# Amphibious snake robot: product brief

**Who and why**
- Research groups and public aquariums want an untethered robot that swims like a snake, crawls ashore and carries a camera. Propellers are ruled out near animals and weed.
- It is a modular underwater snake robot: a chain of like bodies that a workshop can separate for repair.

**Volume and cost**
- 10 a year, built to order.
- Aim: €18,000 to build one, and €5,000 of tooling in all.

**Size and mass**
- Pass through a 170 mm round opening.
- At most 1.5 m long when straight.
- Turn within a 0.7 m circle.
- 6.2 kg, so that one person can launch it.

**Duty**
- Swim at 0.3 m/s for 30 minutes.
- Work down to 4 m in fresh water. Sealing to IP68.
- Roll on firm ground, and lift its camera 0.2 m to look over a kerb.
- Carry 0.1 kg of extra sensors at the head.
- Send video and take commands by radio on land. Dives may run on their own.

**Safety**
- A swimmer must be able to stop it by hand, without tools or radio.
- With its drives off it must float up, from any working depth and with the payload.

**Must fit**
- Lithium packs of 7.4 V nominal, which our service bench is set up for.
- The customers' 24 V supply, with a 5.5 × 2.1 mm plug, without taking the hull apart.

**Who makes it**
- A small precision workshop with two assemblers.
- It can pay for one dedicated mould. Everything else must come from general tools or from stock.

---

## What the brief asks of a joint

Lifting the camera sets the torque. I plan on about 1 kg a body. Two bodies held straight out from a joint need 9.6 N × (0.093 + 0.278 m) = 3.6 N m, and the payload adds 0.27 N m on its bracket, or 0.34 if its sensors reach forward to the dome. With the head's own parts that is about 4.3 N m. Swimming needs speed more than torque, and the dive needs a seal that bends.

## Decisions

**1. Seven bodies, 185 mm apart, each joint bending 45°.** The turning circle over the outer wheels is 2 × (92.5 / tan 22.5° + 76) = 599 mm. Five bodies in the same length would stand 278 mm apart and need 822 mm. Nine at this pitch would be 1.66 m long.

**2. Both axes in every joint.** Joints that yaw and pitch by turns are simpler, but then a flat turn has a bend only every 370 mm and takes over 1 m. So yaw and pitch cross at one point, with a drive in the hull on each side.

**3. A free twist between yaw and pitch.** A plain universal joint would wring its cover by up to 9.9° at a 45° diagonal bend: tan(twist/2) = tan(yaw/2) × tan(pitch/2). I let the centre piece turn about its own length instead, ±15.5° between stops. It runs on a hollow spindle in two plain bushes.

**4. A bellows that holds the twist.** A rotating seal on each axis would wear in grit. One rubber bellows per joint makes every hull seal static.
- It is chloroprene, with six crests of Ø80 mm and a 1.1 mm wall.
- A polyester braid lines it, with yarns at ±45°. They take torsion along their length and scissor when the folds bend. Rubber alone would let the bodies roll.
- A steel hoop in each crest resists collapse. It should buckle at 3.2 N/mm; 5 m of water puts 0.7 on it at full bend.
- It is moulded straight, so the one mould we can afford serves all six joints. The assembly is laid out in a swimming curve, where the bellows appears bent to 10, 20, 31 and 41°.

**5. A stock servo and two spur stages.** A servo alone gives 0.68 N m rated, against 4.3 needed. Stages of 18:45 and 15:45 make 7.5 to 1.

| At the joint | Needed | Given |
|---|---|---|
| Torque | about 4.3 N m with payload | 4.5 rated; 9 peak, set by the current limit |
| Speed | 62°/s at most for the swimming wave | 70 unloaded; about 2.5 N m is left at 62 |
| Last teeth, at peak | 9 / 0.0225 = 400 N, about 220 MPa at the root | case-hardened 16MnCr5 |
| Nearer pivot bearing, both drives at peak | √(300² + (109 + 9 / 0.044)²) = 434 N with the joint straight, about 510 N at a 45° bend | about 430 N static (size F695): exceeded, and short peaks dent the races too. It needs a larger bearing, or both peaks cut to 9 × 430 / 510 = 7.6 N m |

The yokes are 7075-T6. Their arms are 3 mm thick at the pivots and up to 6 mm toward the flange. I estimate 67 MPa in them when neighbouring drives oppose each other at peak.

**6. A stop that works toward any side.** Separate stops on yaw and pitch would allow too much bend on the diagonal. Each yoke carries a collar with a conical rim about the joint's centre, and the two rims meet at 48° all round. The collars also keep the bellows off the gears.

**7. Fins that float.** Six fins a hull stop side slip in water, and a free wheel in each does so on land. The wheels stand 76 mm off the axis, so the robot is 152 mm across. Each fin is two 0.91 mm aluminium plates round a 9 mm core of closed-cell PVC foam. The cores displace about 42 × 2,070 mm² × 9 mm = 0.78 litres; without them the robot would sink, and 7 mm cores would leave it about 30 g heavy with its payload, at full bend in 5 m of water. Moulded fins would need a second mould.

**8. Shells from tube, connecting tubes in acetal.** The shells are 6061, Ø78 × 100 mm. A connecting tube plugs each end of a joint into a shell, with an O-ring in a 1.5 mm gland for 2 mm cord. The ring passes the screw holes in a Ø75 mouth and seals in a Ø73 land, so no screw crosses the seal. Acetal is about half as heavy as aluminium, and stainless inserts give it metal threads.

**9. A pack and a board in every hull.** One large battery would send motor current through flexing leads. Here only a six-core ribbon, 4 × 0.7 mm, crosses each joint, through the spindle. Two motors at 1 A and 0.1 A of electronics take a 1.6 Ah pack 46 minutes.

**10. One well in the tail for stopping and charging.** A magnetic key lies flush in the tail and holds a reed switch shut. Tipping it out cuts every drive. Under it, a coin-slot plug covers the charging socket and the vacuum-test port.

## How the pieces are made, at ten robots a year

- Turned: shells, cuffs, tubes, stop collars, screw sleeves, spindles, pins, fin posts, wheels, tail cap, port plug, stop key, head ring, dome and lens hood. They are round, so they need no moulds, only drilling jigs and soft jaws.
- Milled: yokes, centre pieces and foam cores. A yoke's bearing seats and servo holes come from one set-up before its arms are freed.
- Laser-cut: fin plates and the payload's bracket, with one bend each, and hoops. All 84 plates are alike.
- Turned or milled, then hobbed and case-hardened: gears.
- Printed in PETG: battery cradles and gear guards.
- Moulded: the bellows only.
- Circuit boards: etched and placed in FR4, then varnished.
- Sawn from brass flat: the trim weight.
- Bought: servos, bearings, bushes, potentiometers, packs, braid, camera, sensors, seals and fasteners.

## Assembly and service

1. Fit each yoke with its bearings, countershaft, guard and collar.
2. Pin the pitch yoke to the empty fork, so that an anvil can back each cheek. Add ring and spindle, then the yaw yoke.
3. Pass the ribbon through, fit the servos, place the hoops and stretch the bellows over them.
4. Screw on the tubes. Press on the cuffs with the joint straight and untwisted in a jig, since they set the twist's zero.
5. Add pack, board, shell and fins; one fin of the head hull brings the payload's bracket. This is one module.
6. Starting at the tail, plug each module, and finally the head, into the shell before it and lock it with twelve foot screws. The same screws release it for repair, with all fins left on.
7. Draw 0.3 bar of vacuum at the tail port and hold it for ten minutes. Then plug the port and trim in a pool.

## Check against the brief

- **170 mm opening:** met, 152 mm over the wheels.
- **1.5 m long:** met, 1,290 mm.
- **0.7 m circle:** met, 599 mm.
- **6.2 kg:** missed. I estimate 6.9 kg; twelve metal-cased drives and seven packs are the price of decisions 2 and 9, and no cheap change takes out 0.7 kg. Question to the buyer: is that still light enough for one person to launch?
- **0.3 m/s:** to be tested. A ±31.5° wave, eight joints long, with a 3.2 s period runs at 1.48 / 3.2 = 0.46 m/s along the winding body. That is about 0.40 m/s forward, which leaves a quarter for slip. The torque this takes in water must be worked out before release; above the 2.5 N m left at 62°/s, the drives must change.
- **Rolling:** to be tested. The robot lies on two rows of wheels, and its fins clear flat ground by 3 mm. Whether free acetal wheels grip enough sideways to drive it, or to crawl ashore, isn't shown; if they slip, they need tyres.
- **30 minutes:** 46 by calculation at rated torque; to be tested.
- **4 m and IP68:** to be tested in water, since 4 m puts more on the seals than the vacuum does. The hull is one air space, so a torn bellows floods it all. It would then sink, which stays open: it needs bulkheads and more float, or the buyer's answer on that risk.
- **0.2 m lift:** met in height, not yet in torque. The head reaches 0.36 m ahead of the joint and rises 0.25 m at 45°. With the last joint bent down 20°, the camera looks 25° above level and is still 0.2 m up. The body behind stands only on the wheels at its middle, so the next joint back must hold about 4 N m too. Three bodies take about the full 9 N m, so that is no standing duty. The lifting joint's rated 4.5 N m is only 5% over its load, an estimate without the bellows' stiffness. Measure that first; the servo may have to be stronger.
- **0.1 kg payload:** met. Its bracket hangs between the two lower fins of the head hull, on two of one fin's own screws, and has slots for ties or low M3 screws. It lies behind the lens, out of the camera's view. Sensors up to 20 mm high clear flat ground by 3 mm there and stay well inside the 170 mm opening. On top they could roll the head over in water.
- **Floats up:** expected, to be tested. It displaces about 7.22 litres and weighs 6.9 kg with the payload's bracket. 5 m at full bend takes at most 0.13 litres, leaving 190 g, or 90 g with the payload. That is under 2% of an estimated mass, so the float must be tested at 4 m with the payload on; so must the dive without it, since the robot is then about 320 g light at the surface. If the float falls short, the cores must be thicker.
- **Stop by hand:** by the key, without tools or radio. Its push, about 11 N, is to be tested, and so is whether a swimmer can catch it in a beating tail. If not, a second stop is needed.
- **Radio:** to be tested, on land and with the head out of the water. Under water there is no remote stop.
- **7.4 V packs, 24 V charging plug:** met. Charging means unscrewing the port plug, which must be sealed again before a dive.
- **Cost:** not costed. Quotes must be held against €18,000 a robot and €5,000 of tooling. One mould, stock servos, turned hulls and identical fin plates serve it.

The model that follows can't be released until the buyer has answered on the weight and the open points above are settled.

design.py (build123d, millimetres) builds the pieces and their assembly, and ends with product, the parts list, where each made piece names the folder of its shop programs. Its other words: bodies: what moves as one, the first standing still; joins: how the copies of a body hold; joints: a tree, each at 0 in the pose drawn; stops: copies that meet at the end of a range; couples: gears, screws, belts and cables; springs: their two ends; cables: drawn only; order: each copy with the way it comes from, and how far; show: about six seconds of the product at work; stands: false if it is held, hung or bolted down; slings: cloth or cord fast to two bodies; yearly: how many are made in a year; spec: the ratings, loads, sizes and flows of such a product; drives: what moves each axis; tools: tool points with their payload. Part 1 of 3:

FILE: design.py
"""Amphibious snake robot: seven finned bodies on six two-axis joints with a passive twist."""
import math

from build123d import *


# Chain, from the tail to the head
BODIES, PITCH = 7, 185
POSE = [(31, 159), (31, 154), (41, 164), (31, 162), (20, 211), (10, 301)]  # each joint's whole bend, and the side it bends to
TAIL_HEADING, TAIL_DIVE, TAIL_ROLL, TAIL_AT = 174, 34, -13, (160, -350, 153)
BEND_RANGE, BEND_STOP = 45, 48  # the controller's limit and the hard stop; both hold for the whole bend, toward any side
PEAK_NM, RATED_NM, JOINT_SPEED = 9, 4.5, 70  # peak: at the bridge's current limit; rated: a fifth of the servo's stall; speed: without load
LEAD_IN = 0.3

# Shell
SHELL_D, SHELL_L = 78, 100
SHELL_MOUTH, MOUTH_L = 75, 7.2  # has the screw holes, and is 1 wider than the O-ring that passes them
SHELL_BORE, SEAL_FROM, SEAL_TO, SHELL_RELIEF = 73, 10, 14.5, 76  # the sealing land behind a 20 degree cone, and the bore beyond it
KEY_ANGLE, KEY_SLOT, KEY_L, KEY_PROUD = 180, 2.6, 6, 1.3  # a notch under one fin, and the M2.5 set screw that it takes
SHELL_END = (PITCH - SHELL_L) / 2  # from the joint's centre

# Fins; heights count from the body's axis
FINS, PLATE_T, CORE_T = 6, 0.91, 9
FIN_CREST, FIN_ARC_R, FIN_UNDER, FIN_TIP_R = 70, 88, 42, 1
FOOT_ANGLE, FOOT_X, FOOT_OVER, FOOT_BEND_R = 16, 45, 3.8, 1
FOOT_HOLE_D, CORE_PLAY, CORE_HOLE_D = 3.2, 0.3, 4.7
WINDOW_D, WINDOW_X, WINDOW_Z = 16, 14.5, 51
SPARE_D, SPARE_X, SPARE_Z = 3, 30, 57
TIP_X, TIP_Z, AXLE_Z = 51, 47, 61
FIN_POSTS = [(-TIP_X, TIP_Z), (0, AXLE_Z), (TIP_X, TIP_Z)]
FOOT_ANGLES = [360 / FINS * k + s * FOOT_ANGLE for k in range(FINS) for s in (-1, 1)]
M25_CLEAR, M3_CLEAR = 2.9, 3.4
WHEEL_D, WHEEL_W, WHEEL_EDGE_R, WHEEL_GAP = 30, 5, 2, 1
WHEEL_BORE, WHEEL_HUB_D, WHEEL_HUB_W = 4.5, 9, CORE_T - 0.4
FIN_POST_D, FIN_POST_EDGE = WHEEL_BORE - 0.1, 0.15

# Payload bracket: its shelf lies midway between two fins, with its outer face SHELF_H from the body's axis, and leaves the foot screws free
SHELF_ANGLE, SHELF_H, SHELF_W, SHELF_HALF = 180 / FINS, 43, 31, 35
SHELF_SLOT_L, SHELF_SLOTS = 16, (36, 20)

# Bellows and cuff; lengths count from the joint's centre
FOLDS, FOLDS_END, CREST_D, ROOT_D, NECK_D = 6, 29, 80, 67.4, 72
FOLD_WALL, CREST_R, ROOT_R, FLANK_ANGLE = 1.1, 1.7, 0.5, 72  # the wall with its ply; the radii are the outside's
PLY_D, PLY_T, PLY_L, PLY_TO = 73, 0.25, 105, 34.5  # a braid that lines the wall and ends under the cuffs, short of the seal
SLEEVE_D, SLEEVE_WALL, SLEEVE_FROM, SLEEVE_TO = 75, 1.3, 31.5, 40
BEAD_D, BEAD_W, BEAD_GROOVE_W = 72.4, 3, 3.5
HOOP_D, HOOP_W, HOOP_T, HOOP_EDGE_R = 77.2, 1.5, 1.21, 0.3  # buckles at 3.2 N/mm; 5 m of water put 0.7 on it at full bend
CUFF_D, CUFF_FROM, CUFF_EDGE_R = 81, 31, 1.2
CUFF_BORE = 77  # squeezes the sleeve by 23 %
CUFF_LIP = 1.2  # caught between the tube's collar and the shell

# Spigot of the connecting tubes and end caps; lengths count from the shell's end
SPIGOT_D, SPIGOT_NOSE_D, SPIGOT_L, SPIGOT_BORE = SHELL_MOUTH - 0.1, SHELL_BORE - 0.15, 15.5, 59
CORD, GLAND_W, GLAND_DEPTH, GLAND_AT = 2, 2.7, 1.5, 10.5  # ISO 3601 gland for a 2 mm cord
GLAND_D = SHELL_BORE - 2 * GLAND_DEPTH
FOOT_AT, WALL_TAP, TAP_RUN_OUT = SHELL_L / 2 - FOOT_X, 5.4, 0.7
INSERT_D, INSERT_L, INSERT_SUNK, INSERT_HOLE = 3.5, 4, 0.1, 5  # heat-set M2.5 insert for a foot screw, with 3 of wall behind its hole
NOSE_FROM, NOSE_BORE, COLLAR_D = 32, 69, 76.8
TUBE_END, TUBE_PCD, TUBE_HOLE_D, TUBE_SCREWS = SHELL_END + SPIGOT_L, 64, 3.8, (30, 150, 210, 330)
LIMITER_D, LIMITER_BORE, LIMITER_HEAD_D, LIMITER_HEAD_T, LIMITER_NIP = TUBE_HOLE_D - 0.1, 2.7, 7, 1, 0.03  # the sleeve round a tube's screw
TUBE_TURNS = (KEY_ANGLE - 180, KEY_ANGLE - 270)  # how a tube lies on a yaw and on a pitch yoke, so that its key meets the notch
TUBE_HOLES = [angle - turn for turn in TUBE_TURNS for angle in TUBE_SCREWS]

# Gear train, 7.5 to 1, case-hardened and run in lithium grease: (module, teeth, shift)
SERVO_PINION, COUNTER_WHEEL = (0.8, 18, 0), (0.8, 45, 0)
COUNTER_PINION, SECTOR = (1, 15, 0.3), (1, 45, -0.3)
BACKLASH = 0.04
FIRST_STAGE, SECOND_STAGE = COUNTER_WHEEL[1] / SERVO_PINION[1], SECTOR[1] / COUNTER_PINION[1]
FIRST_CENTRES = SERVO_PINION[0] * (SERVO_PINION[1] + COUNTER_WHEEL[1]) / 2
COUNTER_X = SECTOR[0] * (SECTOR[1] + COUNTER_PINION[1]) / 2
SECTOR_T, SECTOR_HALF_ANGLE, SECTOR_HORN, SECTOR_BACK = 5, 60, 10, 12.5
SECTOR_DOWELS, SECTOR_SCREW, DOWEL_D, DOWEL_L, DOWEL_SEAT = [(15.5, -5.5), (15.5, 5.5)], (16, 0), 3, 8, 2.98
PINION_FROM, PINION_TO, QUILL_D = 8, 14, 7
HUB_D, HUB_FROM, HUB_TO, HEX_AF, HEX_PLAY = 12, -16.7, -10.7, 9, 0.04
SET_SCREW_Z, SET_SCREW_ANGLE = (HUB_FROM + HUB_TO) / 2, 205
COUNTER_WHEEL_T, WEB_HOLE_D, WEB_PCD, WEB_HOLES = 3, 9, 21, 6
SERVO_PINION_T, SERVO_PINION_GAP = 5, 0.3

# Standard servo, drawn with the largest usual case, ears at 48 x 10, 25-tooth spline; heights count from the top of its case
SERVO_L, SERVO_W, SERVO_H, SERVO_EDGE_R, SERVO_OFFSET = 40.5, 20, 38, 1, 10
EAR_L, EAR_T, EAR_UNDER, EAR_HOLES = 54, 2.5, 10, (10, 48)
SPLINE_TEETH, SPLINE_D, SPLINE_ROOT_D = 25, 5.9, 5.4
SERVO_ANGLE = math.degrees(math.asin(SERVO_OFFSET / FIRST_CENTRES))
SERVO_X, SERVO_Z = COUNTER_X + FIRST_CENTRES * math.cos(math.radians(SERVO_ANGLE)), HUB_FROM + 0.5

# Yoke: x runs from the joint's centre into its body, z is the pivot axis
PIN_D, PIN_L, PIN_SEAT, PULL_THREAD, PULL_DEPTH, VENT_D = 5, 10.5, 4.99, 2, 6, 1.6
PIN_HEAD_D, PIN_HEAD_T = 6.8, 0.5
PIN_GROUND = PIN_D + 0.006  # m5, 0.016 tight: greased, it takes 1.1 to 1.6 kN; a class 12.9 puller screw bears 2 kN
COUNTERSHAFT_D, COUNTERSHAFT_L = PIN_D - 0.02, 50  # h8
BEARING_D, BEARING_W, BEARING_FLANGE_D, BEARING_FLANGE_T, BEARING_RACE_D = 13, 4, 15, 1, 7.4  # F695ZZ
BEARING_SEAT = BEARING_D - 0.01
ARM_IN, ARM_OUT, ARM_NOSE_R, ARM_ROOT, ARM_FILLET = 21, 24, 8.5, 13.5, 3.5
CROWN_FROM, CROWN_TOP, CROWN_D = 20, 27, 56.4  # behind the potentiometer an arm is as thick as the stop collar allows
BEARING_Z = ARM_IN - BEARING_FLANGE_T
FLANGE_D, FLANGE_FROM, FLANGE_TO = NOSE_BORE - 0.1, 38, 43
BAY_HALF, BAY_R, LEAD_SLOT, LEAD_Y, LEAD_Z = 19.5, 5, 5.5, 24, 8
RIBBON_T, RIBBON_W = 0.7, 4  # the harness: six fine-stranded cores side by side
GROMMET_D, GROMMET_LIP, GROMMET_Z = 7, 1, 3.5  # holds the ribbon on edge, below the sector
GUARD_WALL, GUARD_GAP, GUARD_FOOT_T, GUARD_HOLE_D, GUARD_TAP, GUARD_DRILL = 1.2, 0.6, 2.1, 2.4, 5, 6
POST_IN, POST_OUT, POST_FROM, POST_H, POST_END = 20.5, 28, SERVO_Z + EAR_UNDER, 6, 71
STACK_SCREWS = [(s * (POST_IN + POST_OUT) / 2, POST_FROM + POST_H / 2) for s in (-1, 1)]
STACK_TAP, STACK_DRILL = 6, 7.5
POT_D, POT_T, POT_TAB_W, POT_TAB_T, POT_SCREW_X, POT_ROTOR_D, POT_SHAFT_D, POT_FLAT = 11, 2.2, 5, 1, 9, 7, 4, 1.5

# Stop collar; lengths count from the joint's centre
STOP_D, STOP_BORE, STOP_RIM_BORE, STOP_RIM_TO, STOP_FOOT_T, STOP_EDGE_R = 58.8, 57.2, 54.4, 15, 1.2, 0.5
STOP_SCREWS, M2_CLEAR = [(-TUBE_PCD / 2, 0), (TUBE_PCD / 2, 0)], 2.2

# Centre piece, in the same axes as its yoke
BUSH_BORE, BUSH_D, BUSH_L, BUSH_FLANGE_D, BUSH_FLANGE_T = 18, 20, 6, 26, 1  # a pair bears 30 MPa of its 80 with both drives at their peak
RING_D, RING_W, RING_BLOCK_HALF, RING_STUB_HALF, RING_FILLET = 26, 10, 10.5, 5, 3.5
JOURNAL_D, JOURNAL_L = BUSH_BORE - 0.07, RING_W + 2 * BUSH_FLANGE_T + 0.1  # before the coat, which adds 0.025
CHEEK_IN, CHEEK_OUT, PAD_Z, PAD_D = 13.4, 19.5, BEARING_Z - 0.05, 7
FORK_HALF, BRIDGE_FROM, BRIDGE_TO, FORK_RELIEF_R, FORK_RELIEF_Z = 9, JOURNAL_L / 2, 12, 10.3, HUB_FROM + 1
LUG_FROM, LUG_TO, LUG_END, LUG_R = 13.5, 17.5, 19.5, 4.5
SPINDLE_HEAD_D, SPINDLE_HEAD_H, SPINDLE_PILOT_D, SPINDLE_PILOT = 24, 3, 15, 1
SPINDLE_BORE, SPINDLE_THREAD, SPINDLE_PITCH = 10, 14, 0.75
SPINDLE_RELIEF_D, SPINDLE_RELIEF_W, SPINDLE_SLOT, LINER_BORE, LINER_L = 12.9, 1.3, (3.5, 1.5), 8, 21
TWIST_RANGE = math.degrees(math.acos(RING_BLOCK_HALF / math.hypot(CHEEK_IN, FORK_HALF)) - math.atan2(FORK_HALF, CHEEK_IN))

# Battery, cradle and controller
PACK_W, PACK_L, PACK_T, PACK_PLAY = 37, 52, 19, 0.3  # two 18500 cells
CRADLE_BACK, CRADLE_FLOOR, CRADLE_WALL, CRADLE_H, PILLAR_D = 86, 2.1, 1.8, 12, 7.5
PACK_LEAD_Y, TIE_Y, TIE_W, TIE_T = -14, 16, 3.6, 1
TRIM_W, TRIM_T, TRIM_L, TRIM_TAP, TRIM_DRILL = 15.875, 6.35, 18, 7, 8.5  # brass flat, 5/8 x 1/4 inch
TRIM_Y, TRIM_Z, TRIM_RIB_T = -PACK_L / 2 - PACK_PLAY - CRADLE_WALL - TRIM_T / 2, -8, 2.4  # its middle, in the cradle's axes
SPACER_D, SPACER_L = 5, 4
BOARD_D, BOARD_T, NOTCH_W, NOTCH_FROM = 71, 1.6, 7, 20.5
BOARD_X = CRADLE_BACK + SPACER_L
# JST series: pitch, the socket's width, height and wall, and the height of the mated plug
SERIES = {"ZH": (1.5, 3.5, 4.5, 0.5, 5.6), "XH": (2.5, 5.8, 7, 0.8, 10), "VH": (3.96, 8.5, 9.4, 0.8, 16.5)}
SOCKET_L, SOCKET_FLOOR = {"ZH7": 12, "XH4": 12.4, "XH5": 14.9, "VH3": 11.8}, 2
PACK_PIN_HOLE, PACK_PIN_OFFSET = 1.7, 0.55
# Sockets of the controller: (series and ways, x, y, turn). "near" serves the yoke that carries the board.
SOCKETS = {"near bus": ("ZH7", 7, LEAD_Z, 90), "far bus": ("ZH7", 3, 26, 0), "near axis": ("XH5", -12, LEAD_Z, 90),
           "far axis": ("XH5", -7, -26, 0), "pack": ("VH3", 13, PACK_LEAD_Y, 90), "tail": ("XH4", 10, -26, 0)}

# Tail cap; lengths count outward from the shell's end
TAIL_D, TAIL_L, SHOULDER, SHOULDER_R = 78, 44, 11, 12  # a 45 degree shoulder, rounded into the barrel and into the end
TAIL_FLOOR, TAIL_POCKET_D, TAIL_RECESSES = 36, 58, [(71, -2.5, 2), (75, 2, 26)]  # each recess's diameter and ends
WELL_D, WELL_FLOOR = 44, 38  # the stop key's seat
PORT_THREAD, PORT_PITCH, PORT_TAP_TO, PORT_FLOOR, BOSS_D, BOSS_END = 16, 1, 31, 29.5, 22, 26.5  # for charging and the vacuum test
PORT_SEAL_D, PORT_CORD, PORT_GLAND_DEPTH, AIR_HOLE_D, AIR_HOLE_Y = 20, 1.5, 1.15, 1.5, 6.3
JACK_THREAD, JACK_PITCH, JACK_HEAD_D, JACK_L = 8, 1, 10, 13  # panel socket for a 5.5 x 2.1 plug
PLUG_HEAD_D, PLUG_HEAD_T, PLUG_L, PLUG_RELIEF_D, PLUG_RELIEF_W, PLUG_SLOT = 23, 2.5, 5.5, 14.6, 1.6, (3, 1.3)
MAGNET_D, MAGNET_T, MAGNET_SEAT_D, MAGNET_AT = 15, 2, 15.1, WELL_FLOOR + PLUG_HEAD_T
WELL_PLAY, WELL_EDGE, MAGNET_BOSS_D = 0.3, 0.2, 18  # the stop key lies flush with the tail's end
REED, REED_X = (15, 5, 4), 19.5
GAUGE, GAUGE_X, GAUGE_HOLE_D = (8, 8, 5), -15.5, 3.1  # the depth sensor

# Head; lengths count outward from the shell's end
HEAD_RING_L, DOME_D, DOME_TIP, DOME_FACE_D, DOME_ARC_R = 13, 72, 33, 44, 21
HOOD_BORE, HOOD_L = 36, 3
RING_NOTCH = (3.5, 1.2)  # width and depth, for a peg spanner; they lie under the tips of two fins
HEAD_THREAD, HEAD_PITCH, HEAD_RELIEF_D, HEAD_RELIEF_W, RING_RELIEF_W = 76, 1, 74.6, 1.6, 2
MALE_ALLOWANCE, FEMALE_ALLOWANCE = 0.3, 0.1  # on that thread: 0.02 for the anodising, 0.17 for the acetal at 45 C, 0.15 for its swell
SEAL_LEAD = (0.6, 1.8)  # across and along: the dome's lead-in for its O-ring
HEAD_COLLAR_D, HEAD_COLLAR_L, HEAD_SEAT, HEAD_FRONT, HEAD_WALL = 77.4, 1.5, 7.5, 15, 5
DOME_BORE, DOME_FLANGE_D, DOME_FLANGE_T, DOME_WALL, DOME_SPIGOT_L, DOME_GLAND_AT = 66, 74.2, 3, 3, 1.5, 10
LENS_D, LENS_L, CAMERA_W, CAMERA_T, CAMERA_SCREW_X = 14, 18, 32, 10, 12
HEAD_RECESS_D, HEAD_RECESS = 68, (-0.5, 4)
HEAD_PORT_D, HEAD_PORT_Y, LENS_HOLE_D = 13, 19, 14.5
ANTENNA, ANTENNA_Y, ANTENNA_SCREW_X, COAX_HOLE_D = (22, 6, 0.8), 16, 8.5, 4  # over the lens
ANTENNA_SCREWS = [(side * ANTENNA_SCREW_X, ANTENNA_Y) for side in (-1, 1)]
MAST_D, MAST_L = 4, 8  # two spacers hold the antenna in the dome, ahead of the head ring and the light board
ANTENNA_Z = HEAD_FRONT + BOARD_T + MAST_L
LIGHT_D, LIGHT_BORE, LIGHTS, LIGHT_PCD, LIGHT_LEAD_Y = 58, 16, 6, 48, 23
HEAD_BOARD_SCREWS, STANDOFF_L, STANDOFF_AF, STANDOFF_STUD, STANDOFF_TAP = (30, 150, 270), 5, 5, 5, 6.3
HEAD_BOARD_PORT = (0, 8, 20, 8)  # x, y, length and width of the slot that the plugs pass
HEAD_SOCKETS = {"bus": ("ZH7", 26, -3, 90), "camera": ("XH5", -9, 23, 0), "light": ("XH4", 9, 23, 0)}

ALONG_X = Location(Plane.YZ)  # lays a turned piece's z along x
UP = (Align.CENTER, Align.CENTER, Align.MIN)
DOWN = (Align.CENTER, Align.CENTER, Align.MAX)


def polar(radius, angle):
    return radius * math.cos(math.radians(angle)), radius * math.sin(math.radians(angle))


def outline(points, plane=Plane.XZ):
    """A closed sketch through points; a third number is the radius of the arc that arrives there, + for clockwise."""
    with BuildSketch(plane) as sketch:
        with BuildLine():
            for a, b in zip(points, points[1:] + points[:1]):
                if len(b) > 2:
                    RadiusArc(a[:2], b[:2], b[2])
                else:
                    Line(a[:2], b)
        make_face()
    return sketch.sketch


def ring_section(bore, outside, z0, z1, edge=0.0):
    """Half section of a plain ring, with its four edges broken."""
    a, b = bore / 2, outside / 2
    if not edge:
        return [(a, z0), (b, z0), (b, z1), (a, z1)]
    return [(a, z0 + edge), (a + edge, z0), (b - edge, z0), (b, z0 + edge), (b, z1 - edge), (b - edge, z1), (a + edge, z1), (a, z1 - edge)]


def spigot_section(start, way):
    """The outside of a spigot, from the shell's end inward: the land for the screws, a cone, and the nose with the gland."""
    r, nose = SPIGOT_D / 2, SPIGOT_NOSE_D / 2
    steps = [(r, 0), (r, MOUTH_L - LEAD_IN), (nose, SEAL_FROM - LEAD_IN), (nose, GLAND_AT), (GLAND_D / 2, GLAND_AT),
             (GLAND_D / 2, GLAND_AT + GLAND_W), (nose, GLAND_AT + GLAND_W), (nose, SPIGOT_L - 1), (nose - 0.5, SPIGOT_L)]
    return [(radius, start + way * along) for radius, along in steps]


def foot_holes(radius, z, angles=FOOT_ANGLES):
    """Where the twelve fin screws, or a key, enter a round piece."""
    return [Rot(0, 0, angle) * Pos(radius, 0, z) * ALONG_X for angle in angles]


# ---------------------------------------------------------------- hull and fins

def make_shell():
    half, mouth = SHELL_L / 2, SHELL_MOUTH / 2
    end = [(SHELL_D / 2, 0), (mouth + LEAD_IN, 0), (mouth, 2 * LEAD_IN), (mouth, MOUTH_L), (SHELL_BORE / 2, SEAL_FROM),
           (SHELL_BORE / 2, SEAL_TO), (SHELL_RELIEF / 2, SEAL_TO)]
    with BuildPart() as shell:
        revolve(outline([(r, half - along) for r, along in end] + [(r, along - half) for r, along in end[::-1]]), Axis.Z)
        with Locations(*foot_holes(SHELL_D / 2, FOOT_X), *foot_holes(SHELL_D / 2, -FOOT_X)):
            Hole(M25_CLEAR / 2, SHELL_D - SHELL_MOUTH)
        with BuildSketch(Plane.YZ.rotated((0, 0, KEY_ANGLE))):
            with Locations((0, -half), (0, half)):
                SlotCenterToCenter(2 * (FOOT_AT + LEAD_IN), KEY_SLOT, rotation=90)
        extrude(amount=SHELL_D, mode=Mode.SUBTRACT)
    return shell.part


def fin_outline(root, plane=Plane.XY):
    """The arch of a fin, with tips that overhang the cuffs, down to the height root."""
    tip = math.sqrt(FIN_ARC_R ** 2 - (FIN_ARC_R - FIN_CREST + FIN_UNDER) ** 2)
    half = SHELL_L / 2
    with BuildSketch(plane) as sketch:
        with BuildLine():
            RadiusArc((-tip, FIN_UNDER), (tip, FIN_UNDER), FIN_ARC_R)
            Polyline((tip, FIN_UNDER), (half, FIN_UNDER), (half, root), (-half, root), (-half, FIN_UNDER), (-tip, FIN_UNDER))
        make_face()
        corners = sketch.vertices().sort_by(Axis.X)
        fillet([corners[0], corners[-1]], FIN_TIP_R)
    return sketch.sketch


def foot_layout():
    """The centre of the foot's bend (y, z), and the foot's flat length from the bend to its screws."""
    cos, sin = polar(1, FOOT_ANGLE)
    y = CORE_T / 2 + PLATE_T + FOOT_BEND_R
    z = (SHELL_D / 2 + PLATE_T + FOOT_BEND_R - y * sin) / cos
    return y, z, z * sin - y * cos


def make_fin_plate():
    y, z, to_screws = foot_layout()
    centre, inward, along = Vector(y, z), Vector(polar(1, 270 - FOOT_ANGLE)), Vector(polar(to_screws + FOOT_OVER, -FOOT_ANGLE))
    under, over = centre + inward * (FOOT_BEND_R + PLATE_T), centre + inward * FOOT_BEND_R
    flat = lambda v: (v.X, v.Y)
    face = Plane.XZ.offset(-CORE_T / 2)
    with BuildPart() as plate:
        extrude(fin_outline(z, face), PLATE_T, dir=(0, 1, 0))
        foot = outline([(CORE_T / 2, z), (*flat(under), -FOOT_BEND_R - PLATE_T), flat(under + along), flat(over + along), flat(over),
                        (CORE_T / 2 + PLATE_T, z, FOOT_BEND_R)], Plane.YZ)
        extrude(foot, SHELL_L / 2, both=True)
        with BuildSketch(face):
            with Locations((-WINDOW_X, WINDOW_Z), (WINDOW_X, WINDOW_Z)):
                Circle(WINDOW_D / 2)
            with Locations((-SPARE_X, SPARE_Z), (SPARE_X, SPARE_Z)):
                Circle(SPARE_D / 2)
            with Locations(*FIN_POSTS):
                Circle(M25_CLEAR / 2)
        extrude(amount=-PLATE_T, mode=Mode.SUBTRACT)
        with Locations(*[Rot(-FOOT_ANGLE, 0, 0) * Pos(x, 0, SHELL_D / 2) for x in (-FOOT_X, FOOT_X)]):
            Hole(FOOT_HOLE_D / 2, 2 * PLATE_T)
    return plate.part


def make_payload_bracket():
    """Bent from the fins' sheet, and drawn in the axes of the fin plate that it lies on. Its slots take ties or low M3 screws."""
    cos, sin = polar(1, SHELF_ANGLE)
    y = CORE_T / 2 + 2 * PLATE_T + FOOT_BEND_R
    z = (SHELF_H + FOOT_BEND_R - y * sin) / cos
    centre, inward, along = Vector(y, z), Vector(polar(1, 270 - SHELF_ANGLE)), Vector(polar(SHELF_W, -SHELF_ANGLE))
    under, over = centre + inward * (FOOT_BEND_R + PLATE_T), centre + inward * FOOT_BEND_R
    flat = lambda v: (v.X, v.Y)
    face = Plane.XZ.offset(-CORE_T / 2 - PLATE_T)
    leg = [(-SHELF_HALF, z), (SHELF_HALF + 2, z), (TIP_X - 4, TIP_Z - 4), (TIP_X + 4, TIP_Z - 4), (TIP_X + 4, TIP_Z + 3),
           (5, AXLE_Z + 5), (-5, AXLE_Z + 5), (-SHELF_HALF, z + 6)]
    with BuildPart() as bracket:
        extrude(outline(leg, face), PLATE_T, dir=(0, 1, 0))
        shelf = outline([(CORE_T / 2 + PLATE_T, z), (*flat(under), -FOOT_BEND_R - PLATE_T), flat(under + along), flat(over + along), flat(over),
                         (CORE_T / 2 + 2 * PLATE_T, z, FOOT_BEND_R)], Plane.YZ)
        extrude(shelf, SHELF_HALF, both=True)
        fillet([*bracket.edges().filter_by(Axis((0, 0, 0), (0, sin, cos))), *bracket.edges().filter_by(Axis.Y).group_by(Axis.X)[-1]], 3)
        with BuildSketch(face):
            with Locations(*FIN_POSTS[1:]):
                Circle(M25_CLEAR / 2)
        extrude(amount=-PLATE_T, mode=Mode.SUBTRACT)
        with BuildSketch(Plane.XY.rotated((-SHELF_ANGLE, 0, 0))):
            with GridLocations(*SHELF_SLOTS, 2, 2):
                SlotOverall(SHELF_SLOT_L, M3_CLEAR)
        extrude(amount=FIN_CREST, mode=Mode.SUBTRACT)
    return bracket.part


def make_fin_core():
    """A float of rigid closed-cell PVC foam, 80 kg/m3. It crushes at 1 MPa; 5 m of water put 0.05 on it and take under 1 % of its volume."""
    with BuildPart() as core:
        extrude(fin_outline(SHELL_D / 2 + CORE_PLAY), CORE_T, dir=(0, 0, 1))
        with BuildSketch():
            with Locations((0, AXLE_Z)):
                Circle(WHEEL_D / 2 + WHEEL_GAP)
            with Locations((-TIP_X, TIP_Z), (TIP_X, TIP_Z)):
                Circle(CORE_HOLE_D / 2)
        extrude(amount=CORE_T, mode=Mode.SUBTRACT)
    return core.part


def make_fin_post():
    """Spacer between the two plates; the middle one is the wheel's axle."""
    r, half, edge = FIN_POST_D / 2, CORE_T / 2, FIN_POST_EDGE
    with BuildPart() as post:
        revolve(outline([(0, -half), (r - edge, -half), (r, edge - half), (r, half - edge), (r - edge, half), (0, half)]), Axis.Z)
        Hole(2.5 / 2)
    return post.part


def make_wheel():
    r, rim, hub, bore, edge = WHEEL_D / 2, WHEEL_W / 2, WHEEL_HUB_W / 2, WHEEL_BORE / 2, WHEEL_EDGE_R
    boss = WHEEL_HUB_D / 2
    with BuildPart() as wheel:
        revolve(outline([(bore, LEAD_IN - hub), (bore + LEAD_IN, -hub), (boss, -hub), (boss + 1, -rim), (r - edge, -rim), (r, edge - rim, -edge),
                         (r, rim - edge), (r - edge, rim, -edge), (boss + 1, rim), (boss, hub), (bore + LEAD_IN, hub), (bore, hub - LEAD_IN)]), Axis.Z)
    return wheel.part


def fold_place(bend, k):
    """The plane of a crest or root, k half folds from the middle of a bellows that is bent toward +x."""
    if not bend:
        return Pos(0, 0, k * FOLDS_END / FOLDS) * Rot(0, 0, 90)
    half = math.radians(bend / 2)
    return Pos(FOLDS_END / math.sin(half), 0, 0) * Rot(0, k * bend / 2 / FOLDS, 0) * Pos(-FOLDS_END / math.tan(half), 0, 0) * Rot(0, 0, 90)


def root_rise(bend, side):
    """The flanks keep their length, so a root rises on the outside of a bend (side 1) and sinks on the inside (-1)."""
    if not bend:
        return 0
    out, high = polar(CREST_R + ROOT_R, FLANK_ANGLE)
    deep, straight = (CREST_D - ROOT_D) / 2 - CREST_R - ROOT_R + out, FOLDS_END / FOLDS - high
    bent = (FOLDS_END / math.tan(math.radians(bend / 2)) + side * (CREST_D + ROOT_D) / 4) * math.radians(bend / 2) / FOLDS - high
    return deep - math.sqrt(deep ** 2 + straight ** 2 - bent ** 2)


def bellows_skin(bend, which):
    """The faces of one skin of a bellows that is bent toward +x about the joint's centre, and its two rims."""
    sleeve = (SLEEVE_D + CUFF_BORE) / 4 - SLEEVE_WALL / 2  # clamped between tube and cuff
    start, ply_end, end = SLEEVE_FROM - FOLDS_END, PLY_TO - FOLDS_END, SLEEVE_TO - FOLDS_END
    bond = [(sleeve + PLY_T, start - PLY_T / 2), (sleeve + PLY_T, ply_end)]
    bead = [(sleeve, end - BEAD_W), (BEAD_D / 2, end - BEAD_W + 0.6), (BEAD_D / 2, end)]
    depth, cuff = {"outside": (0, [(sleeve + SLEEVE_WALL, start - 0.7), (sleeve + SLEEVE_WALL, end)]),
                   "under rubber": (FOLD_WALL - PLY_T, [*bond, (sleeve, ply_end), *bead]),
                   "over ply": (FOLD_WALL - PLY_T, bond),
                   "under ply": (FOLD_WALL, [(sleeve, start), (sleeve, ply_end)]),
                   "inside": (FOLD_WALL, [(sleeve, start), *bead])}[which]
    faces, rims, last = [], [], None
    rise, sink = root_rise(bend, 1), root_rise(bend, -1)
    for k in range(-FOLDS, FOLDS + 1):
        station = fold_place(bend, k)
        circle = lambda r, z: station * Pos(0, 0, z) * Edge.make_circle(r)
        if (k + FOLDS) % 2:
            middle, turn = CREST_D / 2 - CREST_R, CREST_R - depth
        elif abs(k) == FOLDS:
            middle, turn = NECK_D / 2 + ROOT_R, -ROOT_R - depth
        else:
            station *= Pos(0, (rise - sink) / 2)
            middle, turn = (ROOT_D + rise + sink) / 2 + ROOT_R, -ROOT_R - depth
        out, high = polar(turn, FLANK_ANGLE)
        r, h = middle + out, abs(high)
        if depth == 0 and turn > 0:
            edges = [Edge.make_three_point_arc((r, 0, -h), (middle + turn, 0, 0), (r, 0, h))]
        else:  # the bottom and the inside of a fold are bevelled lands
            edges = list(Wire.make_polygon([(r, 0, -h), (middle + turn, 0, -h / 3), (middle + turn, 0, h / 3), (r, 0, h)], close=False).edges())
        if abs(k) == FOLDS:
            steps = [(x, 0, z * k / FOLDS) for x, z in [(r, h), *cuff]]
            edges += [Edge.make_line(a, b) for a, b in zip(steps, steps[1:])]
            rims.append(Wire([circle(cuff[-1][0], steps[-1][2])]))
        faces += [station * Face.revolve(edge, 360, Axis.Z) for edge in edges]
        if last is not None:
            faces.append(Face.make_surface_from_curves(last, circle(r, -h)))
        last = circle(r, h)
    return faces, rims


def bellows_layer(bend, over, under):
    """What lies between two skins of a bellows."""
    (outside, outer_rims), (inside, inner_rims) = bellows_skin(bend, over), bellows_skin(bend, under)
    ends = [Face(outer, [inner]) for outer, inner in zip(outer_rims, inner_rims)]
    with BuildPart() as layer:
        add(Solid(Shell(outside + inside + ends)), clean=False)
    return layer.part


def make_bellows_ply(bend=0):
    """A seamless, rubberised polyester braid, bonded into the bellows as it cures. Its yarns cross at 45 degrees each way and carry the roll
    torque from hull to hull, so the twist follows yaw and pitch; they scissor, so the folds still flex and stretch over the hoops."""
    return bellows_layer(bend, "over ply", "under ply")


def make_bellows(bend=0):
    """Chloroprene of 70 Shore A, moulded over its ply. One straight moulding serves all six joints, and flexes 45 degrees to each side."""
    return bellows_layer(bend, "outside", "under rubber")


def make_bellows_10():
    return make_bellows(10)


def make_bellows_20():
    return make_bellows(20)


def make_bellows_31():
    return make_bellows(31)


def make_bellows_41():
    return make_bellows(41)


def make_bellows_hoop():
    """A seamless ring that sits in a crest of the bellows and keeps it round under water pressure."""
    with BuildPart() as hoop:
        with BuildSketch(Plane.XZ):
            with Locations(((HOOP_D - HOOP_W) / 2, 0)):
                RectangleRounded(HOOP_W, HOOP_T, HOOP_EDGE_R)
        revolve(axis=Axis.Z)
    return hoop.part


def make_cuff():
    r, bore, lip, length = CUFF_D / 2, CUFF_BORE / 2, SPIGOT_D / 2 + 0.1, SHELL_END - CUFF_FROM
    with BuildPart() as cuff:
        revolve(outline([(bore, 1.2), (bore + 0.4, 0), (r - CUFF_EDGE_R, 0), (r, CUFF_EDGE_R, -CUFF_EDGE_R), (r, length - LEAD_IN),
                         (r - LEAD_IN, length), (lip, length), (lip, length - CUFF_LIP), (bore, length - CUFF_LIP)]), Axis.Z)
    return cuff.part


def blind_thread(depth=WALL_TAP):
    """A blind M2.5 hole with a flat floor, which keeps the wall sealed."""
    floor = depth + TAP_RUN_OUT
    with BuildPart() as hole:
        revolve(outline([(0, 1), (2.5 / 2, 1), (2.5 / 2, -depth), (2.05 / 2, -depth), (2.05 / 2, -floor), (0, -floor)]), Axis.Z)
    return hole.part


def make_connecting_tube():
    """Carries the bellows' bead and the yoke, and seals in the shell; z counts from the joint's centre."""
    seat, nose, bore, end = SLEEVE_D / 2, NOSE_BORE / 2, SPIGOT_BORE / 2, TUBE_END
    thread = blind_thread()
    with BuildPart() as tube:
        revolve(outline([(nose, NOSE_FROM + 0.5), (nose + 0.5, NOSE_FROM), (seat - 1, NOSE_FROM), (seat, NOSE_FROM + 1, -1),
                         (seat, SLEEVE_TO - BEAD_GROOVE_W), (BEAD_D / 2, SLEEVE_TO - BEAD_GROOVE_W), (BEAD_D / 2, SLEEVE_TO), (COLLAR_D / 2, SLEEVE_TO),
                         (COLLAR_D / 2, SHELL_END - CUFF_LIP), (SPIGOT_D / 2, SHELL_END - CUFF_LIP), *spigot_section(SHELL_END, 1)[1:],
                         (bore + LEAD_IN, end), (bore, end - LEAD_IN), (bore, FLANGE_TO), (nose, FLANGE_TO)]), Axis.Z)
        with BuildSketch(Plane.XY.offset(FLANGE_TO)):
            with Locations(*[polar(TUBE_PCD / 2, angle) for angle in TUBE_HOLES]):
                Circle(TUBE_HOLE_D / 2)
        extrude(amount=end - FLANGE_TO, mode=Mode.SUBTRACT)
        with Locations(*foot_holes(SPIGOT_D / 2, SHELL_END + FOOT_AT)):
            Hole(INSERT_D / 2, INSERT_HOLE)
        with Locations(*foot_holes(SPIGOT_D / 2, SHELL_END + FOOT_AT, [0])):
            add(thread, mode=Mode.SUBTRACT)
    return tube.part


def make_screw_sleeve():
    """Takes the preload of a tube's screw, drawn with 0.7 N m, down to the yoke, metal on metal.
    Its head nips the acetal, and puts 8 MPa more on it with both drives at their peak."""
    bore, r, head, foot = LIMITER_BORE / 2, LIMITER_D / 2, LIMITER_HEAD_D / 2, FLANGE_TO + LIMITER_NIP - TUBE_END
    with BuildPart() as sleeve:
        revolve(outline([(bore, foot), (r - 0.1, foot), (r, foot + LEAD_IN), (r, 0), (head, 0), (head, LIMITER_HEAD_T), (bore, LIMITER_HEAD_T)]), Axis.Z)
    return sleeve.part


# ---------------------------------------------------------------- tail and head

def make_tail_cap():
    """Smooth, with a rounded shoulder. Its well takes the stop key; under that, a plugged port holds the charging socket and leads air into the hull."""
    r, bore, well, port, core = TAIL_D / 2, SPIGOT_BORE / 2, WELL_D / 2, PORT_THREAD / 2, (PORT_THREAD - PORT_PITCH) / 2
    gland, thread = WELL_FLOOR - PORT_GLAND_DEPTH, blind_thread()
    with BuildPart() as cap:
        revolve(outline([(0, TAIL_L), (r - SHOULDER, TAIL_L), (r, TAIL_L - SHOULDER), (r, LEAD_IN), (r - LEAD_IN, 0), *spigot_section(0, -1),
                         (bore + 0.5, -SPIGOT_L), (bore, 0.5 - SPIGOT_L), (bore, BOSS_END), (0, BOSS_END)]), Axis.Z)
        fillet(cap.edges().filter_by(GeomType.CIRCLE).sort_by(Axis.Z)[-2:], SHOULDER_R)
        for recess in TAIL_RECESSES:
            revolve(outline(ring_section(0, *recess)), Axis.Z, mode=Mode.SUBTRACT)
        revolve(outline(ring_section(BOSS_D, TAIL_POCKET_D, BOSS_END, TAIL_FLOOR)), Axis.Z, mode=Mode.SUBTRACT)
        revolve(outline([(0, TAIL_L), (well + WELL_EDGE, TAIL_L), (well, TAIL_L - WELL_EDGE), (well, WELL_FLOOR), (PORT_SEAL_D / 2, WELL_FLOOR),
                         (PORT_SEAL_D / 2, gland), (port, gland), (port, PORT_TAP_TO), (core, PORT_TAP_TO), (core, PORT_FLOOR), (0, PORT_FLOOR)]),
                Axis.Z, mode=Mode.SUBTRACT)
        Hole(JACK_THREAD / 2)
        with Locations((0, AIR_HOLE_Y)):
            Hole(AIR_HOLE_D / 2)
        with Locations((GAUGE_X, 0)):
            Hole(GAUGE_HOLE_D / 2)
        with Locations(*foot_holes(SPIGOT_D / 2, -FOOT_AT)):
            add(thread, mode=Mode.SUBTRACT)
    return cap.part


def make_port_plug():
    """Screwed down on its O-ring with a coin. Its steel is magnetic: it holds the stop key, and leads the field to the reed switch."""
    head, crest, relief = PLUG_HEAD_D / 2, PORT_THREAD / 2, PLUG_RELIEF_D / 2
    with BuildPart() as plug:
        revolve(outline([(0, -PLUG_L), (relief, -PLUG_L), (crest, crest - relief - PLUG_L), (crest, -PLUG_RELIEF_W), (relief, -PLUG_RELIEF_W), (relief, 0),
                         (head, 0), (head, PLUG_HEAD_T - LEAD_IN), (head - LEAD_IN, PLUG_HEAD_T), (0, PLUG_HEAD_T)]), Axis.Z)
        with Locations((0, 0, PLUG_HEAD_T)):
            Box(2 * PLUG_HEAD_D, *PLUG_SLOT, align=DOWN, mode=Mode.SUBTRACT)
    return plug.part


def make_stop_key():
    """The robot runs only while this sticks in the tail, flush with its end. A thumb's push of about 11 N near its rim tips it over the magnet's edge,
    and it comes out by the side that rises. Water reaches the depth sensor through the gap round it."""
    rim, boss, seat = (WELL_D - WELL_PLAY) / 2, MAGNET_BOSS_D / 2, MAGNET_SEAT_D / 2
    foot, under = MAGNET_AT + WELL_PLAY, MAGNET_AT + MAGNET_T
    with BuildPart() as key:
        revolve(outline([(0, TAIL_L), (rim - WELL_EDGE, TAIL_L), (rim, TAIL_L - WELL_EDGE), (rim, under + LEAD_IN), (rim - LEAD_IN, under), (boss + 1, under),
                         (boss, foot), (seat + LEAD_IN, foot), (seat, foot + LEAD_IN), (seat, under), (0, under)]), Axis.Z)
    return key.part


def make_head_tube(thread_d=HEAD_THREAD):
    """Plugs the first shell; its front wall carries camera and lights, its nose the dome."""
    bore, nose, crest, gland = SPIGOT_BORE / 2, (DOME_BORE - 0.1) / 2, thread_d / 2, DOME_BORE / 2 - GLAND_DEPTH
    relief_end, back = HEAD_COLLAR_L + HEAD_RELIEF_W, HEAD_FRONT - HEAD_WALL
    key_thread, stud_thread = blind_thread(), blind_thread(STANDOFF_TAP)
    with BuildPart() as tube:
        revolve(outline([(LENS_HOLE_D / 2, HEAD_FRONT), (nose - 0.5, HEAD_FRONT), (nose, HEAD_FRONT - 1), (nose, DOME_GLAND_AT + GLAND_W),
                         (gland, DOME_GLAND_AT + GLAND_W), (gland, DOME_GLAND_AT), (nose, DOME_GLAND_AT), (nose, HEAD_SEAT),
                         (crest - 0.7, HEAD_SEAT), (crest, HEAD_SEAT - 0.7), (crest, relief_end), (HEAD_RELIEF_D / 2, relief_end),
                         (HEAD_RELIEF_D / 2, HEAD_COLLAR_L), (HEAD_COLLAR_D / 2, HEAD_COLLAR_L), (HEAD_COLLAR_D / 2, 0), *spigot_section(0, -1),
                         (bore + LEAD_IN, -SPIGOT_L), (bore, LEAD_IN - SPIGOT_L), (bore, back), (LENS_HOLE_D / 2, back)]), Axis.Z)
        revolve(outline(ring_section(0, HEAD_RECESS_D, *HEAD_RECESS)), Axis.Z, mode=Mode.SUBTRACT)
        with BuildSketch(Plane.XY.offset(back)):
            with Locations((0, HEAD_PORT_Y)):
                Circle(HEAD_PORT_D / 2)
            with Locations((-CAMERA_SCREW_X, 0), (CAMERA_SCREW_X, 0)):
                Circle(M25_CLEAR / 2)
            with Locations(*ANTENNA_SCREWS):
                Circle(2 / 2)
        extrude(amount=HEAD_WALL, mode=Mode.SUBTRACT)
        with Locations(*foot_holes(SPIGOT_D / 2, -FOOT_AT)):
            Hole(INSERT_D / 2, INSERT_HOLE)
        with Locations(*foot_holes(SPIGOT_D / 2, -FOOT_AT, [KEY_ANGLE])):
            add(key_thread, mode=Mode.SUBTRACT)
        with Locations(*[Pos(*polar(TUBE_PCD / 2, angle), -SPIGOT_L) * Rot(180, 0, 0) for angle in HEAD_BOARD_SCREWS]):
            add(stud_thread, mode=Mode.SUBTRACT)
    return tube.part


def make_head_ring(thread_bore=HEAD_THREAD):
    """Bonded to the dome as one screw cap. It unscrews with the fins on, by a peg spanner that passes over the dome into its two notches."""
    r, mouth, crest, lip = CUFF_D / 2, (HEAD_COLLAR_D + 0.4) / 2, HEAD_THREAD / 2, (DOME_D + 0.3) / 2
    under_lip, back = HEAD_SEAT + DOME_FLANGE_T, 0.3
    with BuildPart() as ring:
        revolve(outline([(mouth, back + LEAD_IN), (mouth + LEAD_IN, back), (r - LEAD_IN, back), (r, back + LEAD_IN), (r, HEAD_RING_L - 2),
                         (r - 2, HEAD_RING_L, -2), (lip + LEAD_IN, HEAD_RING_L), (lip, HEAD_RING_L - LEAD_IN), (lip, under_lip),
                         (crest + 0.2, under_lip), (crest + 0.2, under_lip - RING_RELIEF_W), (thread_bore / 2, under_lip - RING_RELIEF_W),
                         (thread_bore / 2, HEAD_COLLAR_L + 0.4 + mouth - thread_bore / 2), (mouth, HEAD_COLLAR_L + 0.4)]), Axis.Z)
        with Locations((0, 0, HEAD_RING_L)):
            Box(2 * CUFF_D, *RING_NOTCH, align=DOWN, mode=Mode.SUBTRACT)
    return ring.part


def make_dome():
    r, bore, face, top = DOME_D / 2, DOME_BORE / 2, DOME_FACE_D / 2, HEAD_SEAT + DOME_FLANGE_T
    spigot, (lead_r, lead_z) = (HOOD_BORE - 0.1) / 2, SEAL_LEAD
    with BuildPart() as dome:
        revolve(outline([(bore, HEAD_SEAT + lead_z), (bore + lead_r, HEAD_SEAT), (DOME_FLANGE_D / 2, HEAD_SEAT), (DOME_FLANGE_D / 2, top), (r, top),
                         (r, HEAD_FRONT), (face, DOME_TIP, -DOME_ARC_R), (spigot, DOME_TIP), (spigot, DOME_TIP + DOME_SPIGOT_L),
                         (0, DOME_TIP + DOME_SPIGOT_L), (0, DOME_TIP - DOME_WALL), (face - 1, DOME_TIP - DOME_WALL),
                         (bore, HEAD_FRONT + 0.5, DOME_ARC_R - DOME_WALL)]), Axis.Z)
    return dome.part


def make_lens_hood():
    with BuildPart() as hood:
        revolve(outline(ring_section(HOOD_BORE, DOME_FACE_D, 0, HOOD_L, 0.5)), Axis.Z)
    return hood.part


# ---------------------------------------------------------------- joint

def arm_outline(plane):
    """An arm of the yoke: a round nose, flanks that widen, and fillets onto the flange."""
    lean = math.degrees(math.atan2(ARM_ROOT, FLANGE_FROM) - math.asin(ARM_NOSE_R / math.hypot(ARM_ROOT, FLANGE_FROM)))
    x, y = polar(ARM_NOSE_R, 90 + lean)
    wide = ARM_ROOT + ARM_FILLET + 1
    with BuildSketch(plane) as sketch:
        with BuildLine():
            ThreePointArc((x, y), (-ARM_NOSE_R, 0), (x, -y))
            Polyline((x, -y), (FLANGE_FROM, -ARM_ROOT), (FLANGE_FROM, -wide), (FLANGE_TO, -wide), (FLANGE_TO, wide),
                     (FLANGE_FROM, wide), (FLANGE_FROM, ARM_ROOT), (x, y))
        make_face()
        fillet([v for v in sketch.vertices() if math.isclose(abs(v.Y), ARM_ROOT)], ARM_FILLET)
    return sketch.sketch

def make_yoke():
    """End frame with two arms for the pivots and the countershaft, and two posts for the servo."""
    with BuildPart() as yoke:
        for z in (-CROWN_TOP, ARM_IN):
            extrude(arm_outline(Plane.XY.offset(z)), CROWN_TOP - ARM_IN, dir=(0, 0, 1))
        Cylinder(CROWN_D / 2, 2 * FLANGE_FROM, rotation=(0, 90, 0), mode=Mode.INTERSECT)
        with Locations(*[Rot(turn, 0, 0) * Pos(CROWN_FROM, 0, ARM_OUT) for turn in (0, 180)]):
            Box(FLANGE_FROM, FLANGE_D, CROWN_TOP, align=(Align.MAX, Align.CENTER, Align.MIN), mode=Mode.SUBTRACT)
        with BuildSketch(Plane.YZ.offset(FLANGE_FROM)):
            Circle(FLANGE_D / 2)
        extrude(amount=FLANGE_TO - FLANGE_FROM)
        chamfer(yoke.edges().filter_by(GeomType.CIRCLE).sort_by(Axis.X)[-1], 0.5)
        Box(4 * FLANGE_TO, 2 * FLANGE_D, 2 * CROWN_TOP, mode=Mode.INTERSECT)
        with BuildSketch(Plane.YZ.offset(FLANGE_TO)):
            with Locations(*STACK_SCREWS):
                Rectangle(POST_OUT - POST_IN, POST_H)
        extrude(amount=POST_END - FLANGE_TO)
        with BuildSketch(Plane.YZ.offset(FLANGE_FROM)):
            RectangleRounded(2 * BAY_HALF, 2 * ARM_IN, BAY_R)
            with Locations((0, GROMMET_Z)):  # open to the bay for the harness; the servo then shuts the grommet in
                SlotOverall(LEAD_Y + LEAD_SLOT / 2, LEAD_SLOT, align=(Align.MIN, Align.CENTER))
            with Locations(*STOP_SCREWS):
                Circle(2 / 2)
            with Locations(*[polar(TUBE_PCD / 2, angle) for angle in TUBE_SCREWS]):
                Circle(2.5 / 2)
        extrude(amount=FLANGE_TO - FLANGE_FROM, mode=Mode.SUBTRACT)
        with Locations((0, 0), (COUNTER_X, 0)):
            Hole(BEARING_SEAT / 2)
        with Locations(*[Rot(turn, 0, 0) * Pos(x, 0, ARM_IN) for x in (0, COUNTER_X) for turn in (0, 180)]):
            Cone(BEARING_SEAT / 2 + LEAD_IN, BEARING_SEAT / 2, LEAD_IN, align=UP, mode=Mode.SUBTRACT)
        with Locations((SERVO_X, 0)):
            with GridLocations(*EAR_HOLES, 2, 2):
                Hole(3 / 2)
        with Locations((POT_SCREW_X, 0, ARM_OUT)):
            Hole(2 / 2, ARM_OUT - ARM_IN)
        with Locations(*[Pos(POST_END, y, z) * ALONG_X for y, z in STACK_SCREWS]):
            Hole(2.5 / 2, STACK_TAP)
            Hole(2.05 / 2, STACK_DRILL)
        with Locations(*[Pos(FLANGE_FROM, y, z) * Rot(0, -90, 0) for y, z in STACK_SCREWS]):
            Hole(2 / 2, GUARD_TAP)
            Hole(1.6 / 2, GUARD_DRILL)
    return yoke.part


def guard_arch(r, z):
    """Half round about the countershaft, with straight sides back to the flange."""
    return outline([(FLANGE_FROM, r), (COUNTER_X, r), (COUNTER_X - r, 0, -r), (COUNTER_X, -r, -r), (FLANGE_FROM, -r)], Plane.XY.offset(z))


def make_gear_guard():
    """Keeps the harness off the quill and out of the mesh: its hood closes round the pinion up to the sector's teeth."""
    shroud, hood = QUILL_D / 2 + GUARD_GAP, tip_radius(COUNTER_PINION) + GUARD_GAP
    floor, top = PINION_FROM - GUARD_GAP, PINION_TO + GUARD_GAP
    with BuildPart() as guard:
        with BuildSketch(Plane.YZ.offset(FLANGE_FROM)):
            with Locations((0, STACK_SCREWS[0][1])):
                SlotCenterToCenter(2 * STACK_SCREWS[1][0], POST_H)
        extrude(amount=-GUARD_FOOT_T)
        for r, z in ((shroud + GUARD_WALL, POST_FROM), (hood + GUARD_WALL, floor - GUARD_WALL)):
            extrude(guard_arch(r, z), top - z, dir=(0, 0, 1))
        for r, z in ((shroud, POST_FROM), (hood, floor)):
            extrude(guard_arch(r, z), top - z, dir=(0, 0, 1), mode=Mode.SUBTRACT)
        with Locations((0, 0, floor)):
            Cylinder(tip_radius(SECTOR) + GUARD_GAP, top - floor, align=UP, mode=Mode.SUBTRACT)
        with Locations(*[Pos(FLANGE_FROM, y, z) * ALONG_X for y, z in STACK_SCREWS]):
            Hole(GUARD_HOLE_D / 2, GUARD_FOOT_T)
    return guard.part


def make_stop_collar():
    """Shields the bellows from the gears. Its rim is a cone about the joint's centre, and meets the other collar's at the same bend all round."""
    slope = math.tan(math.radians(BEND_STOP / 2))
    r, bore, rim, foot = STOP_D / 2, STOP_BORE / 2, STOP_RIM_BORE / 2, FLANGE_FROM - STOP_FOOT_T
    front = (rim + LEAD_IN) * slope
    with BuildPart() as collar:
        revolve(outline([(rim, front), (rim + LEAD_IN, front), (r, r * slope), (r, foot), (FLANGE_D / 2, foot), (FLANGE_D / 2, FLANGE_FROM - LEAD_IN),
                         (FLANGE_D / 2 - LEAD_IN, FLANGE_FROM), (bore + 1, FLANGE_FROM), (bore, FLANGE_FROM - 1),
                         (bore, STOP_RIM_TO + bore - rim), (rim, STOP_RIM_TO)]), Axis.Z)
        fillet(collar.edges().filter_by(GeomType.CIRCLE).group_by(Axis.Z)[1], STOP_EDGE_R)
        with Locations(*STOP_SCREWS):
            Hole(M2_CLEAR / 2)
        with Locations(*[polar(TUBE_PCD / 2, angle) for angle in TUBE_SCREWS]):  # room for the tips of the tube's screws
            Hole(M25_CLEAR / 2)
    return collar.part


def lug_outline(half, start):
    """The shelf that carries a sector, with its dowel and screw holes."""
    with BuildSketch(Plane.XY.offset(LUG_FROM)) as sketch:
        with Locations((start, 0)):
            Rectangle(LUG_END - start, 2 * half, align=(Align.MIN, Align.CENTER))
        fillet(sketch.vertices().group_by(Axis.X)[-1], LUG_R)
        with Locations(*SECTOR_DOWELS):
            Circle(DOWEL_SEAT / 2, mode=Mode.SUBTRACT)
        with Locations(SECTOR_SCREW):
            Circle(M3_CLEAR / 2, mode=Mode.SUBTRACT)
    return sketch.sketch


def make_twist_ring():
    """The half of the centre piece that carries the yaw axis; a flanged bush is pressed into each end of its bore."""
    seat, face = BUSH_D / 2, RING_W / 2
    with BuildPart() as ring:
        with BuildSketch(Plane.YZ) as sketch:
            Circle(RING_D / 2)
            Rectangle(2 * RING_BLOCK_HALF, CHEEK_OUT, align=(Align.CENTER, Align.MIN))
            Rectangle(2 * RING_STUB_HALF, CHEEK_OUT, align=(Align.CENTER, Align.MAX))
            fillet([v for v in sketch.vertices() if 1 < abs(v.Y) < RING_D / 2], RING_FILLET)
        extrude(amount=face, both=True)
        extrude(lug_outline(RING_BLOCK_HALF, face), LUG_TO - LUG_FROM)
        Cylinder(PAD_D / 2, 2 * PAD_Z)
        revolve(outline([(-face, 0), (-face, seat + LEAD_IN), (LEAD_IN - face, seat), (face - LEAD_IN, seat), (face, seat + LEAD_IN), (face, 0)], Plane.XY),
                Axis.X, mode=Mode.SUBTRACT)
        with Locations(Pos(0, 0, PAD_Z), Rot(180, 0, 0) * Pos(0, 0, PAD_Z)):
            Hole(PIN_SEAT / 2, PAD_Z - RING_D / 2)
            Hole(4.8 / 2, PAD_Z - RING_D / 2 + 0.7)
            Cone(PIN_SEAT / 2, PIN_SEAT / 2 + LEAD_IN, LEAD_IN, align=DOWN, mode=Mode.SUBTRACT)
    return ring.part


def make_twist_fork():
    """The half that carries the pitch axis; its cheeks reach round the ring and stop the twist."""
    pilot, floor = SPINDLE_PILOT_D / 2, BRIDGE_FROM + SPINDLE_PILOT + 0.5
    with BuildPart() as fork:
        with BuildSketch():
            Circle(FORK_HALF)
            Rectangle(BRIDGE_TO, 2 * FORK_HALF, align=(Align.MIN, Align.CENTER))
        extrude(amount=CHEEK_OUT, both=True)
        with BuildSketch(Plane.XY.offset(FORK_RELIEF_Z)):  # room for the counter wheel
            Circle(2 * BRIDGE_TO)
            Circle(FORK_RELIEF_R, mode=Mode.SUBTRACT)
        extrude(amount=-PAD_Z, mode=Mode.SUBTRACT)
        Cylinder(PAD_D / 2, 2 * PAD_Z)
        with BuildSketch(Plane.YZ.offset(BRIDGE_FROM)):
            Rectangle(4 * FORK_HALF, 2 * CHEEK_IN)
        extrude(amount=-2 * FORK_HALF, mode=Mode.SUBTRACT)
        revolve(outline([(BRIDGE_FROM, 0), (BRIDGE_FROM, pilot + LEAD_IN), (BRIDGE_FROM + LEAD_IN, pilot), (floor, pilot), (floor, SPINDLE_THREAD / 2),
                         (BRIDGE_TO, SPINDLE_THREAD / 2), (BRIDGE_TO, 0)], Plane.XY), Axis.X, mode=Mode.SUBTRACT)
        extrude(lug_outline(FORK_HALF, BRIDGE_TO), LUG_TO - LUG_FROM)
        with Locations(Pos(0, 0, PAD_Z), Rot(180, 0, 0) * Pos(0, 0, PAD_Z)):
            Hole(PIN_SEAT / 2, PAD_Z - CHEEK_IN)
            Cone(PIN_SEAT / 2, PIN_SEAT / 2 + LEAD_IN, LEAD_IN, align=DOWN, mode=Mode.SUBTRACT)
    return fork.part


def make_twist_spindle():
    """A hollow shoulder bolt, drawn against the fork with 12 N m. Its hard-anodised journal runs in the bushes,
    its head holds the joint together, and the harness passes through it."""
    bore, journal, pilot, crest, head = SPINDLE_BORE / 2, JOURNAL_D / 2, (SPINDLE_PILOT_D - 0.03) / 2, SPINDLE_THREAD / 2, SPINDLE_HEAD_D / 2
    top, pilot_end = JOURNAL_L / 2 + SPINDLE_HEAD_H, -JOURNAL_L / 2 - SPINDLE_PILOT
    thread_from = pilot_end - SPINDLE_RELIEF_W
    with BuildPart() as spindle:
        revolve(outline([(bore, 0.5 - BRIDGE_TO), (bore + 0.5, -BRIDGE_TO), (crest - 0.5, -BRIDGE_TO), (crest, 0.5 - BRIDGE_TO), (crest, thread_from),
                         (SPINDLE_RELIEF_D / 2, thread_from), (SPINDLE_RELIEF_D / 2, pilot_end), (pilot, pilot_end), (pilot, -JOURNAL_L / 2),
                         (journal - LEAD_IN / 2, -JOURNAL_L / 2), (journal, LEAD_IN - JOURNAL_L / 2), (journal, JOURNAL_L / 2), (head, JOURNAL_L / 2),
                         (head, top - LEAD_IN), (head - LEAD_IN, top), (bore + 0.5, top), (bore, top - 0.5)]), Axis.Z)
        with Locations((0, 0, top)):
            Box(2 * SPINDLE_HEAD_D, *SPINDLE_SLOT, align=DOWN, mode=Mode.SUBTRACT)
    return spindle.part


def make_pivot_pin(d=PIN_GROUND):
    """Pressed in up to its head. Its flatted stub clocks it in the press's ram and turns a potentiometer, whose zero is stored with the
    joint straight; its bore vents the seat and takes a screw to pull it out."""
    r, head, stub, top = d / 2, PIN_HEAD_D / 2, POT_SHAFT_D / 2, PIN_L + POT_T
    with BuildPart() as pin:
        revolve(outline([(0, 0), (r - LEAD_IN, 0), (r, 2 * LEAD_IN), (r, PIN_L), (head, PIN_L), (head, PIN_L + PIN_HEAD_T), (stub, PIN_L + PIN_HEAD_T),
                         (stub, top - LEAD_IN), (stub - LEAD_IN, top), (0, top)]), Axis.Z)
        with Locations((POT_FLAT, 0, PIN_L + PIN_HEAD_T)):
            Box(PIN_D, PIN_D, POT_T, align=(Align.MIN, Align.CENTER, Align.MIN), mode=Mode.SUBTRACT)
        with Locations((0, 0, top)):
            CounterBoreHole(VENT_D / 2, PULL_THREAD / 2, PULL_DEPTH)
    return pin.part


def tip_radius(gear):
    module, teeth, shift = gear
    return module * (teeth / 2 + 1 + shift)


def gear_outline(gear, plane=Plane.XY):
    """Involute spur teeth at 20 degrees, one of them on +x."""
    module, teeth, shift = gear
    pressure = math.radians(20)
    pitch, tip = module * teeth / 2, tip_radius(gear)
    base, root = pitch * math.cos(pressure), tip - 2.25 * module
    involute = lambda angle: math.tan(angle) - angle
    thick = module * (math.pi / 2 + 2 * shift * math.tan(pressure)) - BACKLASH
    half = lambda r: math.degrees(thick / (2 * pitch) + involute(pressure) - involute(math.acos(min(base / r, 1))))
    radii, step = (root, (root + tip) / 2, tip), 360 / teeth
    with BuildLine() as tooth:
        for side in (-1, 1):
            ThreePointArc(*[polar(r, side * half(r)) for r in radii])
        RadiusArc(polar(tip, -half(tip)), polar(tip, half(tip)), -tip)
        RadiusArc(polar(root, half(root)), polar(root, step - half(root)), -root)
    with BuildSketch(plane) as sketch:
        make_face([edge.rotate(Axis.Z, k * step) for k in range(teeth) for edge in tooth.edges()])
    return sketch.sketch


def sector_blank(radius):
    """The sector before its teeth are cut."""
    corner = SECTOR_HORN * math.tan(math.radians(SECTOR_HALF_ANGLE))
    return outline([(SECTOR_HORN, corner), (SECTOR_BACK, FORK_HALF), (SECTOR_BACK, -FORK_HALF), (SECTOR_HORN, -corner),
                    polar(radius, -SECTOR_HALF_ANGLE), (*polar(radius, SECTOR_HALF_ANGLE), -radius)], Plane.XY)
